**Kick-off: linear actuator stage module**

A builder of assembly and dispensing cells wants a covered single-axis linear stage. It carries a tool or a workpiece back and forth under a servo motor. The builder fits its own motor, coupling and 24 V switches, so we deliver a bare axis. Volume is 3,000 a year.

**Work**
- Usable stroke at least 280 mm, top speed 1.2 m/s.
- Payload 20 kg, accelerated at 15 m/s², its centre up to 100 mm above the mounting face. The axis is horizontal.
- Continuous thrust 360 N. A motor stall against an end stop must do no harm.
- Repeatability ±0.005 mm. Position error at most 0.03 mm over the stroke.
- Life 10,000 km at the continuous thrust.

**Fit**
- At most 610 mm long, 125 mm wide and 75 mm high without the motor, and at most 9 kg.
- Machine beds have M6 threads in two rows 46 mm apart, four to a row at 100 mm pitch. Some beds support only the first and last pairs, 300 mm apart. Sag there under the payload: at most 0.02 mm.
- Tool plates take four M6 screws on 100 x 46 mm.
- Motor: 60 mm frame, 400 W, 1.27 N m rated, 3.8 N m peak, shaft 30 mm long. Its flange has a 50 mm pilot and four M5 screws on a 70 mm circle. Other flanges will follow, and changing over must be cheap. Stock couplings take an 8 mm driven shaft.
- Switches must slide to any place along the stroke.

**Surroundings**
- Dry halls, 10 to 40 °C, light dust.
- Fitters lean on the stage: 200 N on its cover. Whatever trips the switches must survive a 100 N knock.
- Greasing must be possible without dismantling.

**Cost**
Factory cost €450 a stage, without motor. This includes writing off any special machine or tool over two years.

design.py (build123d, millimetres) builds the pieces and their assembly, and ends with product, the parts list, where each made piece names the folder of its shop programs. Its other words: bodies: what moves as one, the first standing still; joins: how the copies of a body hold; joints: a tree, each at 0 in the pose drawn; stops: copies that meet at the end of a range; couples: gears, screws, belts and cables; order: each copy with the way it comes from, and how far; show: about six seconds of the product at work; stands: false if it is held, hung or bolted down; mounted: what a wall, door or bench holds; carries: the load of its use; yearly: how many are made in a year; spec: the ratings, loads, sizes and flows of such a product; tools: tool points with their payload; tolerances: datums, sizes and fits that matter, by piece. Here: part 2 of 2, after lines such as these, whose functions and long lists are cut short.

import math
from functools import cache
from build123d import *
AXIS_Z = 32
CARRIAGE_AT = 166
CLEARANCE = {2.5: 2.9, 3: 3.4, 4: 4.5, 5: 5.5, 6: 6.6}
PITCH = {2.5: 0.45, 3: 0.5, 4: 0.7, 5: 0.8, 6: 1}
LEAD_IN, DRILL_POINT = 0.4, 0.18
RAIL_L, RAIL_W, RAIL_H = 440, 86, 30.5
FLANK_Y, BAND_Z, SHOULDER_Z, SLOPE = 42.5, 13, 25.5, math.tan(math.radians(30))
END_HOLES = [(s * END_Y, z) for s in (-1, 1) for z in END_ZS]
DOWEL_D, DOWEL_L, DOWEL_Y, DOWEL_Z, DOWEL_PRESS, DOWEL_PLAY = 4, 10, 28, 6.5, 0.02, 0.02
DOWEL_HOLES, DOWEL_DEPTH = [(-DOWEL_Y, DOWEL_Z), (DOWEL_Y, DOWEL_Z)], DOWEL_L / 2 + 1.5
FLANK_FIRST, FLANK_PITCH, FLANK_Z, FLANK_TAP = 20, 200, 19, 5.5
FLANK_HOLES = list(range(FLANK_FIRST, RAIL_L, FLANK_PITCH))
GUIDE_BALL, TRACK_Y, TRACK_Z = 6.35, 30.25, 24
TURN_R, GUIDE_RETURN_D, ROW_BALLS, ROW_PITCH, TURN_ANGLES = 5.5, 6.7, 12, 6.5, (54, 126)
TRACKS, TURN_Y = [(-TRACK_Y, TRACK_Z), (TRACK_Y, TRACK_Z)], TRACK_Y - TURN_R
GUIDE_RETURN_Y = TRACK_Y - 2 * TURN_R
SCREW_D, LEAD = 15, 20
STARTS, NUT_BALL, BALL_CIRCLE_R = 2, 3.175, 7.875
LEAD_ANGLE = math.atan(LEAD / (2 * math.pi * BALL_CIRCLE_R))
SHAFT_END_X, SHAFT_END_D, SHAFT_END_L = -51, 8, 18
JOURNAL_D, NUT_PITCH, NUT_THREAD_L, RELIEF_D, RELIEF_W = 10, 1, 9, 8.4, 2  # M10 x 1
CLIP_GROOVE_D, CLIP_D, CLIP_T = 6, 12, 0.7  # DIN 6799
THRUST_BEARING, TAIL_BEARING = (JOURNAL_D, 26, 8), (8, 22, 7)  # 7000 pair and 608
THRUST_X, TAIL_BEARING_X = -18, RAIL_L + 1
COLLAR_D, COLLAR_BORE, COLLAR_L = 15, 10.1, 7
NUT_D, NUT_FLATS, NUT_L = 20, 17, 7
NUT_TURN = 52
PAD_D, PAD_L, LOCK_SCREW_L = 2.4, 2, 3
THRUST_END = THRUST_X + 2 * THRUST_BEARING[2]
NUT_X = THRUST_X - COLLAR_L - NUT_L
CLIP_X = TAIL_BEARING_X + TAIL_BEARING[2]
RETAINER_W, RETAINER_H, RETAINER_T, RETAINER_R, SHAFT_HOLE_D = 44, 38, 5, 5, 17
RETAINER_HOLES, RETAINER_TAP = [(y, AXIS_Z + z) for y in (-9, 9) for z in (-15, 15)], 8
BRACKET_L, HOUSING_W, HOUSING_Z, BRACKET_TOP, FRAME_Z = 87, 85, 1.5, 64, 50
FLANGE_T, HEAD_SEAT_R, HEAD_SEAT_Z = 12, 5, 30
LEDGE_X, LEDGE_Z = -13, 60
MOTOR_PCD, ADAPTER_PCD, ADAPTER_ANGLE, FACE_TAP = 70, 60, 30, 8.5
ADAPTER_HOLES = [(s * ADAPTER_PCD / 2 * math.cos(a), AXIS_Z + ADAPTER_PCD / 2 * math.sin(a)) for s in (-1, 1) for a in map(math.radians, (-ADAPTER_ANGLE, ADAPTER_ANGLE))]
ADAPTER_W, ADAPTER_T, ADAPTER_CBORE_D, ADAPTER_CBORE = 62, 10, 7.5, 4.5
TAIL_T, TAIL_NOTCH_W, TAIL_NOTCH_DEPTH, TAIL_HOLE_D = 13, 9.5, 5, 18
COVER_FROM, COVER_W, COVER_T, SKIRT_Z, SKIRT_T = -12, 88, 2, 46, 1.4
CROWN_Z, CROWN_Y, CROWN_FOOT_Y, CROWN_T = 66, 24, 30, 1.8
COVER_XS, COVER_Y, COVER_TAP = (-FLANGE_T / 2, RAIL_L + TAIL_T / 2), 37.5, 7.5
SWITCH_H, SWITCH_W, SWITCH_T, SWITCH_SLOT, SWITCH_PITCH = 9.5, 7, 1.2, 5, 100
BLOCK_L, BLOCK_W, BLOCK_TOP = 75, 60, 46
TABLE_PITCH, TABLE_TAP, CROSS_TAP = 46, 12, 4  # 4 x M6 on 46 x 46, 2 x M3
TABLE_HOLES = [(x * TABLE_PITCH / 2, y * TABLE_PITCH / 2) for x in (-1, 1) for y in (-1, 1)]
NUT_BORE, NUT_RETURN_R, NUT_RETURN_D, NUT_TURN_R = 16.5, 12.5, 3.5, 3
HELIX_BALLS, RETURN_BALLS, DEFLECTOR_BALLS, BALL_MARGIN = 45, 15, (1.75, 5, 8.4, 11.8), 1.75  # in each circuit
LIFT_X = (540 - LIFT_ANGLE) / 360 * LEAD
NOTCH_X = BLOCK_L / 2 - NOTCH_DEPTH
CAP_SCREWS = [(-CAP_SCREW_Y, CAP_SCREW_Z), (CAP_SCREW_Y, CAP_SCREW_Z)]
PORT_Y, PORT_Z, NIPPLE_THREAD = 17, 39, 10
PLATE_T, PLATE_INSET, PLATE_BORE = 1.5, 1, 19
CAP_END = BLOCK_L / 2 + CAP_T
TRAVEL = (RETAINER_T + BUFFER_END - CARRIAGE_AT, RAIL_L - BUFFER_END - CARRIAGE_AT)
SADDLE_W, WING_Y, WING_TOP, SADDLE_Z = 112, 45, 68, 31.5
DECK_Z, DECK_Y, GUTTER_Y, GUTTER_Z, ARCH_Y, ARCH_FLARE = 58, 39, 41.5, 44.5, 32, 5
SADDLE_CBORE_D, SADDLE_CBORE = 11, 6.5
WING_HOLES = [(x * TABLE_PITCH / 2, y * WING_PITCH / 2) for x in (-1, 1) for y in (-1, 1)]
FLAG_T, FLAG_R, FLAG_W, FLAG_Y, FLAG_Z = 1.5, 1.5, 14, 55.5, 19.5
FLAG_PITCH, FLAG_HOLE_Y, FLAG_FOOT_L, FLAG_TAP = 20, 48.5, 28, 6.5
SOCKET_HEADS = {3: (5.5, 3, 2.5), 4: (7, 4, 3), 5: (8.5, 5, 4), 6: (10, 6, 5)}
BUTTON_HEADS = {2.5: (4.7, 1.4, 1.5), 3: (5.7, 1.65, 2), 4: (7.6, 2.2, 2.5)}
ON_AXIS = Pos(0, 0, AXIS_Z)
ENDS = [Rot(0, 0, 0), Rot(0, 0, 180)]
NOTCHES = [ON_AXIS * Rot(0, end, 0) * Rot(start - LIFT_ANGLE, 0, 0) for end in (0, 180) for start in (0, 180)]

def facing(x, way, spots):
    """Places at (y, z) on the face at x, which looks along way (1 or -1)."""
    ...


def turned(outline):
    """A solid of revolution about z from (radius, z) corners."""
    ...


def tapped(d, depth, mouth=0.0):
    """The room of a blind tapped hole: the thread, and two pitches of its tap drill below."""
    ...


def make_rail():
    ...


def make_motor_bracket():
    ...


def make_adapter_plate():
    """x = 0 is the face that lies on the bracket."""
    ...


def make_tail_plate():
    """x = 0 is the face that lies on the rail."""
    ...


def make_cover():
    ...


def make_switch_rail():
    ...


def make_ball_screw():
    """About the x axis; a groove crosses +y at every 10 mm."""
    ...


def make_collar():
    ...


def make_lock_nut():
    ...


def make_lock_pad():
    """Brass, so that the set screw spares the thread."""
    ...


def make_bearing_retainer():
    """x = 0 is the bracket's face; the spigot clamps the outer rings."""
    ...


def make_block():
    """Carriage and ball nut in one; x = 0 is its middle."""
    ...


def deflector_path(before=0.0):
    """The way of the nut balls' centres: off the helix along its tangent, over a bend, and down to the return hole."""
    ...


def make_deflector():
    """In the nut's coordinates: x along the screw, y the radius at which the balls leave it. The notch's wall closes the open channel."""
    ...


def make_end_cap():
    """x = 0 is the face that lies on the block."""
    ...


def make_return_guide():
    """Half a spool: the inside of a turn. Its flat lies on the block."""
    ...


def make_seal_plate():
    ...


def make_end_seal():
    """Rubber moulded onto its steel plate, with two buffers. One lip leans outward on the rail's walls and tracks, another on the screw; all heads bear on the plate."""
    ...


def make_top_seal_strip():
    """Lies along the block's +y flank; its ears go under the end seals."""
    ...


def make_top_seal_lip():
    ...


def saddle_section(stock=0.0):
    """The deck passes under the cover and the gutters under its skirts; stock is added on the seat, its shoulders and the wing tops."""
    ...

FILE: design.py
def make_saddle():
    with BuildPart() as saddle:
        with BuildSketch(Plane.YZ):
            Polygon(*saddle_section(), align=None)
        extrude(amount=BLOCK_L / 2, both=True)
        with Locations([(x, y, DECK_Z) for x, y in TABLE_HOLES]):
            CounterBoreHole(CLEARANCE[6] / 2, SADDLE_CBORE_D / 2, SADDLE_CBORE)
        with Locations([(x, y, WING_TOP) for x, y in WING_HOLES]):
            add(tapped(6, TABLE_TAP, LEAD_IN), mode=Mode.SUBTRACT)
        with Locations([Pos(x * FLAG_PITCH / 2, y * FLAG_HOLE_Y, SADDLE_Z) * Rot(180, 0, 0) for x in (-1, 1) for y in (-1, 1)]):
            add(tapped(3, FLAG_TAP), mode=Mode.SUBTRACT)  # the flag goes on either side
    return saddle.part


def make_flag():
    """Its foot lies under the saddle's -y wing, and its blade passes through the user's switches."""
    knee = FLAG_Y - FLAG_T - FLAG_R
    with BuildPart() as flag:
        with BuildSketch(Plane.YZ):
            with Locations((-FLAG_Y, SADDLE_Z)):
                RectangleRounded(FLAG_Y, SADDLE_Z, FLAG_R + FLAG_T, align=(Align.MIN, Align.MAX))
            with Locations((FLAG_T - FLAG_Y, SADDLE_Z - FLAG_T)):
                RectangleRounded(FLAG_Y, SADDLE_Z, FLAG_R, align=(Align.MIN, Align.MAX), mode=Mode.SUBTRACT)
            with Locations((-knee, FLAG_Z)):
                Rectangle(FLAG_Y, SADDLE_Z, align=(Align.MAX, Align.MIN), mode=Mode.INTERSECT)
        extrude(amount=FLAG_W / 2, both=True)
        fillet(flag.edges().filter_by(Axis.Y).group_by(Axis.Z)[0], FLAG_R)
        with BuildSketch(Plane.XY.offset(SADDLE_Z)):
            with Locations((0, -FLAG_HOLE_Y)):
                RectangleRounded(FLAG_FOOT_L, 2 * (knee - FLAG_HOLE_Y), FLAG_R)
                with GridLocations(FLAG_PITCH, 0, 2, 1):
                    Circle(CLEARANCE[3] / 2, mode=Mode.SUBTRACT)
        extrude(amount=-FLAG_T)
    return flag.part


def key_socket(key, top, depth):
    with BuildSketch(Plane.XY.offset(top), mode=Mode.PRIVATE) as socket:
        RegularPolygon(key / 2, 6, major_radius=False)
    return Solid.extrude(socket.sketch.face(), (0, 0, -depth))


def shank(d, length):
    return [(0, -length), (0.39 * d, -length), (d / 2, 0.11 * d - length), (d / 2, 0)]


@cache
def make_socket_screw(d, length):
    head, high, key = SOCKET_HEADS[d]
    with BuildPart() as screw:
        add(turned([*shank(d, length), (head / 2, 0), (head / 2, 0.9 * high), (head / 2 - 0.1 * high, high), (0, high)]))
        add(key_socket(key, high, 0.55 * high), mode=Mode.SUBTRACT)
    return screw.part


@cache
def make_button_screw(d, length):
    head, high, key = BUTTON_HEADS[d]
    with BuildPart() as screw:
        with BuildSketch(Plane.XZ):
            with BuildLine():
                Polyline((0.65 * key, high), (0, high), *shank(d, length), (head / 2, 0), (head / 2, 0.15 * high))
                RadiusArc((head / 2, 0.15 * high), (0.65 * key, high), -0.6 * head)
            make_face()
        revolve(axis=Axis.Z)
        add(key_socket(key, high, 0.6 * high), mode=Mode.SUBTRACT)
    return screw.part


def make_set_screw(d, length):
    with BuildPart() as screw:
        add(turned([*shank(d, length), (0, 0)]))
        add(key_socket(d / 2, 0, 0.4 * d), mode=Mode.SUBTRACT)
    return screw.part


def make_dowel():
    with BuildPart() as dowel:
        Cylinder(DOWEL_D / 2, DOWEL_L, align=(Align.CENTER, Align.CENTER, Align.MIN))
        chamfer(dowel.edges().filter_by(GeomType.CIRCLE), DOWEL_D / 10)
    return dowel.part


def make_ball(d):
    with BuildPart() as ball:
        Sphere(d / 2)
    return ball.part


def make_bearing_ring(size, outer):
    """The inner ring, or the outer ring with its balls and shields."""
    bore_r, out_r, width = size[0] / 2, size[1] / 2, size[2]
    split_r, rim_r, c = bore_r + 0.32 * (out_r - bore_r), out_r - 0.28 * (out_r - bore_r), 0.3
    with BuildPart() as ring:
        if outer:
            add(turned([(split_r + 0.05, c), (rim_r, c), (rim_r, 0), (out_r - c, 0), (out_r, c), (out_r, width - c), (out_r - c, width), (rim_r, width), (rim_r, width - c), (split_r + 0.05, width - c)]))
        else:
            add(turned([(bore_r, c), (bore_r + c, 0), (split_r, 0), (split_r, width), (bore_r + c, width), (bore_r, width - c)]))
    return ring.part


def make_circlip():
    with BuildPart() as clip:
        with BuildSketch():
            Circle(CLIP_D / 2)
            Circle(CLIP_GROOVE_D / 2, mode=Mode.SUBTRACT)
            Polygon((0, 0.44 * CLIP_GROOVE_D), (0, -0.44 * CLIP_GROOVE_D), (CLIP_D / 2, -0.44 * CLIP_GROOVE_D), (CLIP_D / 2, 0.44 * CLIP_GROOVE_D), align=None, mode=Mode.SUBTRACT)
        extrude(amount=CLIP_T)
    return clip.part


def make_grease_nipple():
    """Straight ball-check nipple, M4, 6 across flats."""
    with BuildPart() as nipple:
        add(turned([*shank(4, NIPPLE_THREAD), (1.7, 0), (1.7, 4.2), (2.4, 5.2), (2.4, 6), (1.4, 7.2), (0, 7.2)]))
        with BuildSketch():
            RegularPolygon(3, 6, major_radius=False)
        extrude(amount=2.5)
        Hole(0.6)
    return nipple.part


def helix_ball_places():
    """The loaded balls of both starts, in the block's coordinates."""
    last = LIFT_X - BALL_MARGIN * math.sin(LEAD_ANGLE)
    xs = [last * (2 * k / (HELIX_BALLS - 1) - 1) for k in range(HELIX_BALLS)]
    return [ON_AXIS * Rot(x / LEAD * 360 + start, 0, 0) * Pos(x, BALL_CIRCLE_R, 0) for start in (0, 180) for x in xs]


def return_ball_places():
    pitch = 2 * (NOTCH_X - 1) / (RETURN_BALLS - 1)
    return [Pos((k - (RETURN_BALLS - 1) / 2) * pitch, s * NUT_RETURN_R, AXIS_Z) for s in (-1, 1) for k in range(RETURN_BALLS)]


def deflector_ball_places():
    path = deflector_path()
    return [notch * Pos(path @ (s / path.length)) for notch in NOTCHES for s in DEFLECTOR_BALLS]


def guide_ball_places():
    """The return rows, the loaded rows, then the turns."""
    rows = [Pos((k - (ROW_BALLS - 1) / 2) * ROW_PITCH, s * y, TRACK_Z) for y in (GUIDE_RETURN_Y, TRACK_Y) for s in (-1, 1) for k in range(ROW_BALLS)]
    return rows + [end * Pos(BLOCK_L / 2, s * TURN_Y, TRACK_Z) * Rot(0, 0, a - 90) * Pos(TURN_R, 0, 0) for end in ENDS for s in (-1, 1) for a in TURN_ANGLES]


ALONG = Rot(0, 90, 0)
CARRIAGE = Pos(CARRIAGE_AT, 0, 0)
LOCK_NUT = ON_AXIS * Rot(NUT_TURN + 90, 0, 0) * Pos(NUT_X, 0, 0) * ALONG
LOCK_HOLE = LOCK_NUT * Pos(0, 0, NUT_L / 2) * ALONG

if __name__ == "__main__":
    thrust_inner, thrust_outer = make_bearing_ring(THRUST_BEARING, False), make_bearing_ring(THRUST_BEARING, True)
    collar, deflector, cap, guide = make_collar(), make_deflector(), make_end_cap(), make_return_guide()
    plate, seal, strip, lip = make_seal_plate(), make_end_seal(), make_top_seal_strip(), make_top_seal_lip()
    nut_ball, guide_ball, dowel = make_ball(NUT_BALL), make_ball(GUIDE_BALL), make_dowel()
    thrust_places = [Pos(THRUST_X + k * THRUST_BEARING[2], 0, AXIS_Z) * ALONG for k in range(2)]
    cap_screws = facing(CAP_END + PLATE_T, 1, CAP_SCREWS)
    assembly = Compound(children=[
        Location() * make_rail(),  # Rail-1
        *[place * dowel for x in (0, RAIL_L) for place in facing(x - DOWEL_L / 2, 1, DOWEL_HOLES)],  # Dowel
        Location() * make_motor_bracket(),  # Motor bracket-1
        Pos(-BRACKET_L, 0, 0) * make_adapter_plate(),  # Adapter plate-1
        Pos(RAIL_L, 0, 0) * make_tail_plate(),  # Tail plate-1
        Location() * make_bearing_retainer(),  # Bearing retainer-1
        Location() * make_cover(),  # Cover-1
        Pos(0, -FLANK_Y, FLANK_Z) * make_switch_rail(),  # Switch rail-1
        *[place * thrust_outer for place in thrust_places],  # Thrust bearing outer
        *[place * thrust_inner for place in thrust_places],  # Thrust bearing inner
        Pos(TAIL_BEARING_X, 0, AXIS_Z) * ALONG * make_bearing_ring(TAIL_BEARING, True),  # Tail bearing outer-1
        Pos(TAIL_BEARING_X, 0, AXIS_Z) * ALONG * make_bearing_ring(TAIL_BEARING, False),  # Tail bearing inner-1
        ON_AXIS * Rot(-CARRIAGE_AT / LEAD * 360, 0, 0) * make_ball_screw(),  # Ball screw-1
        *[Pos(x, 0, AXIS_Z) * ALONG * collar for x in (THRUST_END, THRUST_X - COLLAR_L)],  # Collar
        LOCK_NUT * make_lock_nut(),  # Lock nut-1
        LOCK_HOLE * Pos(0, 0, JOURNAL_D / 2) * make_lock_pad(),  # Lock pad-1
        LOCK_HOLE * Pos(0, 0, JOURNAL_D / 2 + PAD_L + LOCK_SCREW_L) * make_set_screw(3, LOCK_SCREW_L),  # Lock screw-1
        Pos(CLIP_X, 0, AXIS_Z) * ALONG * make_circlip(),  # Circlip-1
        CARRIAGE * make_block(),  # Block-1
        *[CARRIAGE * notch * deflector for notch in NOTCHES],  # Deflector
        *[CARRIAGE * place * nut_ball for place in helix_ball_places() + return_ball_places() + deflector_ball_places()],  # Nut ball
        *[CARRIAGE * place * guide_ball for place in guide_ball_places()],  # Guide ball
        *[CARRIAGE * end * Pos(BLOCK_L / 2, s * TURN_Y, TRACK_Z) * guide for end in ENDS for s in (-1, 1)],  # Return guide
        *[CARRIAGE * end * Pos(BLOCK_L / 2, 0, 0) * cap for end in ENDS],  # End cap
        *[CARRIAGE * end * Pos(CAP_END, 0, 0) * plate for end in ENDS],  # Seal plate
        *[CARRIAGE * end * Pos(CAP_END, 0, 0) * seal for end in ENDS],  # End seal
        *[CARRIAGE * end * strip for end in ENDS],  # Top seal strip
        *[CARRIAGE * end * lip for end in ENDS],  # Top seal lip
        *[CARRIAGE * end * place * make_button_screw(4, 18) for end in ENDS for place in cap_screws],  # Cap screw
        CARRIAGE * Pos(CAP_END + PLATE_T, PORT_Y, PORT_Z) * ALONG * make_grease_nipple(),  # Grease nipple-1
        CARRIAGE * ENDS[1] * Pos(CAP_END + PLATE_T, PORT_Y, PORT_Z) * ALONG * make_button_screw(4, 10),  # Grease plug-1
        CARRIAGE * make_saddle(),  # Saddle-1
        *[CARRIAGE * Pos(x, y, DECK_Z - SADDLE_CBORE) * make_socket_screw(6, 16) for x, y in TABLE_HOLES],  # Saddle screw
        CARRIAGE * make_flag(),  # Flag-1
        *[CARRIAGE * Pos(s * FLAG_PITCH / 2, -FLAG_HOLE_Y, SADDLE_Z - FLAG_T) * Rot(180, 0, 0) * make_button_screw(3, 6) for s in (-1, 1)],  # Flag screw
        *[place * make_socket_screw(5, 20) for place in facing(-FLANGE_T, -1, END_HOLES)],  # Bracket screw
        *[place * make_socket_screw(5, 16) for place in facing(RAIL_L + TAIL_T - TAIL_NOTCH_DEPTH, 1, END_HOLES)],  # Tail screw
        *[place * make_socket_screw(3, 12) for place in facing(RETAINER_T, 1, RETAINER_HOLES)],  # Retainer screw
        *[place * make_socket_screw(4, 12) for place in facing(ADAPTER_CBORE - ADAPTER_T - BRACKET_L, -1, ADAPTER_HOLES)],  # Adapter screw
        *[Pos(x, s * COVER_Y, LEDGE_Z + COVER_T) * make_button_screw(4, 8) for x in COVER_XS for s in (-1, 1)],  # Cover screw
        *[Pos(x, -FLANK_Y - SWITCH_T, FLANK_Z) * Rot(90, 0, 0) * make_button_screw(2.5, 5) for x in FLANK_HOLES],  # Switch rail screw
    ])


def copies(name, last, first=1):
    return [f"{name}-{k}" for k in range(first, last + 1)]


def pairs(name, before, count):
    """One ball of each of two like rows at a time."""
    return [[f"{name}-{before + k}", f"{name}-{before + count + k}"] for k in range(1, count + 1)]


def put(names, way, travel):
    return {"put": [names] if isinstance(names, str) else names, "from": list(way), "travel": travel}


def wound(names, way, travel):
    return {**put(names, way, travel), "lead": LEAD, "at": [CARRIAGE_AT, 0, AXIS_Z]}


TAILWARD, MOTORWARD, UP, DOWN, NEAR, FAR = (1, 0, 0), (-1, 0, 0), (0, 0, 1), (0, 0, -1), (0, -1, 0), (0, 1, 0)
END_WAYS = (TAILWARD, MOTORWARD)
LOADED, RETURNING, LIFTED = STARTS * HELIX_BALLS, STARTS * RETURN_BALLS, len(DEFLECTOR_BALLS)
LOCK_WAY = tuple(Plane(LOCK_HOLE).z_dir)


def deflector_steps(k):
    """Its balls are laid in with grease from the open side, and it goes into its notch with them."""
    first = LOADED + RETURNING + k * LIFTED
    steps = [{"put": [f"Deflector-{k + 1}"]}, *[put(ball, Plane(NOTCHES[k]).y_dir, 10) for ball in copies("Nut ball", first + LIFTED, first + 1)]]
    return [{"group": f"deflector {k + 1}", "steps": steps}, put(f"@deflector {k + 1}", END_WAYS[k // 2], 25)]


def cap_steps(k):
    first, inward = 4 * ROW_BALLS + 4 * k, END_WAYS[1 - k]
    steps = [{"put": [f"End cap-{k + 1}"]}, *[put(pair, inward, 20) for pair in pairs("Guide ball", first, 2)], put(copies("Return guide", 2 * k + 2, 2 * k + 1), inward, 20)]
    return [{"group": f"cap {k + 1}", "steps": steps}, put(f"@cap {k + 1}", END_WAYS[k], 25)]


def top_seal_steps(k):
    way = (FAR, NEAR)[k]
    return [{"group": f"top seal {k + 1}", "steps": [{"put": [f"Top seal strip-{k + 1}"]}, put(f"Top seal lip-{k + 1}", way, 15)]}, put(f"@top seal {k + 1}", way, 25)]


def end_seal_steps(k):
    way = END_WAYS[k]
    return [{"group": f"end seal {k + 1}", "steps": [{"put": [f"Seal plate-{k + 1}"]}, put(f"End seal-{k + 1}", way, 15)]}, put(f"@end seal {k + 1}", way, 25),
            put(copies("Cap screw", 2 * k + 2, 2 * k + 1), way, 30)]


CARRIAGE_COPIES = ["Block-1", "Saddle-1", "Flag-1", "Grease nipple-1", "Grease plug-1", *copies("Nut ball", LOADED + RETURNING + 4 * LIFTED), *copies("Guide ball", 4 * ROW_BALLS + 8),
                   *[c for name in ("Deflector", "Return guide", "Cap screw", "Saddle screw") for c in copies(name, 4)],
                   *[c for name in ("End cap", "Seal plate", "End seal", "Top seal strip", "Top seal lip", "Flag screw") for c in copies(name, 2)]]
SCREW_COPIES = ["Ball screw-1", "Lock nut-1", "Lock pad-1", "Lock screw-1", "Tail bearing inner-1", "Circlip-1", *copies("Collar", 2), *copies("Thrust bearing inner", 2)]
THRUST_NAME = "angular contact bearing 7000, 10 x 26 x 8, matched pair, face to face, light preload"
TURN_RANGE = [-t / LEAD * 360 for t in reversed(TRAVEL)]

product = {
    "name": "Single-axis ball screw stage, size 86, 440 mm rail, 20 mm lead, with cover",
    "yearly": 3000,
    "pieces": {
        "Rail": {"folder": "rail", "material": "steel C45", "finish": "blackened steel"},
        "Motor bracket": {"folder": "motor_bracket", "material": "aluminium A356", "finish": "black paint"},
        "Adapter plate": {"folder": "adapter_plate", "material": "aluminium 6061-T6", "finish": "#18181a anodised"},
        "Tail plate": {"folder": "tail_plate", "material": "aluminium 6061-T6", "finish": "#18181a anodised"},
        "Bearing retainer": {"folder": "bearing_retainer", "material": "steel C45", "finish": "nickel"},
        "Cover": {"folder": "cover", "material": "aluminium 6063-T6", "finish": "#18181a anodised"},
        "Switch rail": {"folder": "switch_rail", "material": "aluminium 6063-T6", "finish": "aluminium"},
        "Ball screw": {"folder": "ball_screw", "material": "hardened shaft steel", "finish": "steel",
                       "threads": [{"male": True, "d": JOURNAL_D, "pitch": NUT_PITCH, "from": [SHAFT_END_X + SHAFT_END_L, 0, 0], "to": [SHAFT_END_X + SHAFT_END_L + NUT_THREAD_L, 0, 0]}]},
        "Collar": {"folder": "collar", "material": "stainless steel 303", "finish": "steel"},
        "Lock nut": {"folder": "lock_nut", "material": "steel C45", "finish": "blackened steel",
                     "threads": [{"male": False, "d": JOURNAL_D, "pitch": NUT_PITCH, "from": [0, 0, 0], "to": [0, 0, NUT_L]}]},
        "Lock pad": {"folder": "lock_pad", "material": "brass C360", "finish": "brass"},
        "Block": {"folder": "block", "material": "case-hardening steel 16MnCr5", "finish": "steel"},
        "Deflector": {"folder": "deflector", "material": "acetal (POM)", "finish": "#e8b020 plastic"},
        "Return guide": {"folder": "return_guide", "material": "acetal (POM)", "finish": "#2e9e62 plastic"},
        "End cap": {"folder": "end_cap", "material": "acetal (POM)", "finish": "#2e9e62 plastic"},
        "Seal plate": {"folder": "seal_plate", "material": "steel DC01", "finish": "blackened steel"},
        "End seal": {"folder": "end_seal", "material": "rubber NBR", "finish": "#d0281e plastic"},
        "Top seal strip": {"folder": "top_seal_strip", "material": "steel DC01", "finish": "#b09a48 passivated"},
        "Top seal lip": {"folder": "top_seal_lip", "material": "rubber NBR", "finish": "#d0281e plastic"},
        "Saddle": {"folder": "saddle", "material": "aluminium 6063-T6", "finish": "#18181a anodised"},
        "Flag": {"folder": "flag", "material": "structural steel S355", "finish": "blackened steel"},
        "Thrust bearing outer": {"bought": THRUST_NAME, "material": "bearing steel 100Cr6", "finish": "steel", "grams": 15},
        "Thrust bearing inner": {"bought": THRUST_NAME, "material": "bearing steel 100Cr6", "finish": "steel", "grams": 6},
        "Tail bearing outer": {"bought": "BEARING 608"},
        "Tail bearing inner": {"bought": "BEARING 608"},
        "Circlip": {"bought": "DIN6799 6"},
        "Dowel": {"bought": f"ISO2338 {DOWEL_D}x{DOWEL_L}"},
        # Balls are bought in gauges 0.001 apart; each circuit is measured, and gets the gauge that gives its PRELOAD.
        "Nut ball": {"bought": f"BALL {NUT_BALL}"},
        "Guide ball": {"bought": f"BALL {GUIDE_BALL}"},
        "Grease nipple": {"bought": "grease nipple M4, straight, long thread", "material": "brass C360", "finish": "brass", "grams": 1.5,
                          "threads": [{"male": True, "d": 4, "pitch": PITCH[4], "from": [0, 0, 0], "to": [0, 0, -NIPPLE_THREAD]}]},
        "Grease plug": {"bought": "ISO7380 M4x10", "finish": "blackened steel"},
        "Lock screw": {"bought": "ISO4026 M3x3", "finish": "blackened steel"},
        "Cap screw": {"bought": "ISO7380 M4x18", "finish": "blackened steel"},
        "Saddle screw": {"bought": "ISO4762 M6x16", "finish": "blackened steel"},
        "Flag screw": {"bought": "ISO7380 M3x6", "finish": "blackened steel"},
        "Bracket screw": {"bought": "ISO4762 M5x20", "finish": "blackened steel"},
        "Tail screw": {"bought": "ISO4762 M5x16", "finish": "blackened steel"},
        "Retainer screw": {"bought": "ISO4762 M3x12"},
        "Adapter screw": {"bought": "ISO4762 M4x12", "finish": "blackened steel"},
        "Cover screw": {"bought": "ISO7380 M4x8", "finish": "blackened steel"},
        "Switch rail screw": {"bought": "ISO7380 M2.5x5"},
    },
    "bodies": {"frame": ["Rail-1"], "screw": SCREW_COPIES, "carriage": CARRIAGE_COPIES},
    "joins": [*[[f"End seal-{k}", f"Seal plate-{k}", "overmould"] for k in (1, 2)], *[[f"Top seal lip-{k}", f"Top seal strip-{k}", "glue"] for k in (1, 2)],
              *[[pin, "Rail-1", "press"] for pin in copies("Dowel", 4)]],
    "joints": [
        {"name": "screw", "type": "hinge", "on": "frame", "moves": "screw", "at": [THRUST_X + THRUST_BEARING[2], 0, AXIS_Z], "axis": [1, 0, 0], "range": TURN_RANGE},
        {"name": "carriage", "type": "slide", "on": "frame", "moves": "carriage", "at": [CARRIAGE_AT, 0, TRACK_Z], "axis": [1, 0, 0], "range": list(TRAVEL)},
    ],
    "couples": [{"follows": "carriage", "drive": "screw", "ratio": -LEAD / 360, "starts": STARTS, "between": [f"Nut ball-{HELIX_BALLS // 2 + 1}", "Ball screw-1"]}],
    "stops": [{"joint": "carriage", "at": TRAVEL[0], "between": ["End seal-2", "Bearing retainer-1"]}, {"joint": "carriage", "at": TRAVEL[1], "between": ["End seal-1", "Tail plate-1"]}],
    # Sold as a bare axis: motor, coupling, switches and their cables are the user's, so it has no drives and no cables.
    "tools": [{"on": "Saddle-1", "at": [CARRIAGE_AT, 0, WING_TOP], "payload_kg": 20}],
    "order": [
        {"put": ["Rail-1"]},
        put(copies("Dowel", 2), MOTORWARD, 15),
        put(copies("Dowel", 4, 3), TAILWARD, 15),
        # A sleeve holds the nut balls until the screw pushes it out, and a dummy rail the loaded guide balls; both tools are left out
        {"group": "carriage", "steps": [
            {"put": ["Block-1"]},
            *[wound(pair, TAILWARD, BLOCK_L) for pair in pairs("Nut ball", 0, HELIX_BALLS)],
            *[put(pair, TAILWARD, BLOCK_L) for pair in pairs("Nut ball", LOADED, RETURN_BALLS)],
            *[step for k in range(4) for step in deflector_steps(k)],
            *[put(pair, TAILWARD, BLOCK_L + 10) for first in (0, 2 * ROW_BALLS) for pair in pairs("Guide ball", first, ROW_BALLS)],
            *[step for steps in (cap_steps, top_seal_steps, end_seal_steps) for k in range(2) for step in steps(k)],
            put("Grease nipple-1", TAILWARD, 20),
            put("Grease plug-1", MOTORWARD, 20),
            wound("Ball screw-1", MOTORWARD, RAIL_L - CARRIAGE_AT + BLOCK_L),
        ]},
        put("@carriage", MOTORWARD, RAIL_L + 20),
        put("Collar-1", MOTORWARD, 70),
        {"group": "motor end", "steps": [
            {"put": ["Motor bracket-1"]},
            put(["Thrust bearing outer-1", "Thrust bearing inner-1"], TAILWARD, 30),
            put(["Thrust bearing outer-2", "Thrust bearing inner-2"], TAILWARD, 30),
            put("Bearing retainer-1", TAILWARD, 15),
            put(copies("Retainer screw", 4), TAILWARD, 20),
        ]},
        put("@motor end", MOTORWARD, 70),
        {"put": copies("Bracket screw", 2), "path": [[-25, 0, 0], [0, -20, 0]]},
        {"put": copies("Bracket screw", 4, 3), "path": [[-25, 0, 0], [0, 20, 0]]},
        put("Collar-2", MOTORWARD, 80),
        put("Lock nut-1", MOTORWARD, 70),
        put("Lock pad-1", LOCK_WAY, 60),
        put("Lock screw-1", LOCK_WAY, 60),
        put(["Tail bearing outer-1", "Tail bearing inner-1"], TAILWARD, 20),
        put("Circlip-1", UP, 20),
        put("Tail plate-1", TAILWARD, 20),
        put(copies("Tail screw", 4), TAILWARD, 25),
        put("Switch rail-1", NEAR, 25),
        put(copies("Switch rail screw", 3), NEAR, 20),
        {"group": "saddle", "steps": [{"put": ["Saddle-1"]}, put("Flag-1", DOWN, 20), put(copies("Flag screw", 2), DOWN, 20)]},
        put("@saddle", UP, 50),
        put(copies("Saddle screw", 4), UP, 35),
        put("Cover-1", UP, 30),
        put(copies("Cover screw", 4), UP, 20),
        put("Adapter plate-1", MOTORWARD, 20),
        put(copies("Adapter screw", 4), MOTORWARD, 25),
    ],
    "show": [{"move": {"screw": TURN_RANGE[0]}, "seconds": 2}, {"move": {"screw": TURN_RANGE[1]}, "seconds": 2.8}, {"move": {"screw": 0}, "seconds": 1.2}],
    "tolerances": {"Rail": {"features": [{"at": [x, y, z], "size": [0, DOWEL_PRESS]} for x in (DOWEL_DEPTH / 2, RAIL_L - DOWEL_DEPTH / 2) for y, z in DOWEL_HOLES]}},
    "stands": False,
    "mounted": ["Rail-1"],
    "carries": [{"on": ["Saddle-1"], "newtons": 200}],
    "spec": {
        "size": [BRACKET_L + ADAPTER_T + RAIL_L + TAIL_T, SADDLE_W, WING_TOP],
        "grams": 7750,
        "mates": [["Adapter plate-1", f"PCD {MOTOR_PCD}"]],
        "work": [{"drive": "screw", "by": "motor", "out": "carriage", "travel": TRAVEL[1] - TRAVEL[0], "newtons": 360, "rated": 1270}],  # with the user's 400 W servo
        "loads": [{"joint": "screw", "newton_metres": 3.8},  # that servo's peak
                  {"on": "Cover-1", "newtons": 200, "way": list(DOWN), "at": [RAIL_L / 2, 0, CROWN_Z]},
                  {"on": "Flag-1", "newtons": 100, "way": list(FAR), "at": [CARRIAGE_AT, -FLAG_Y, FLAG_Z + FLAG_R]}],
    },
}
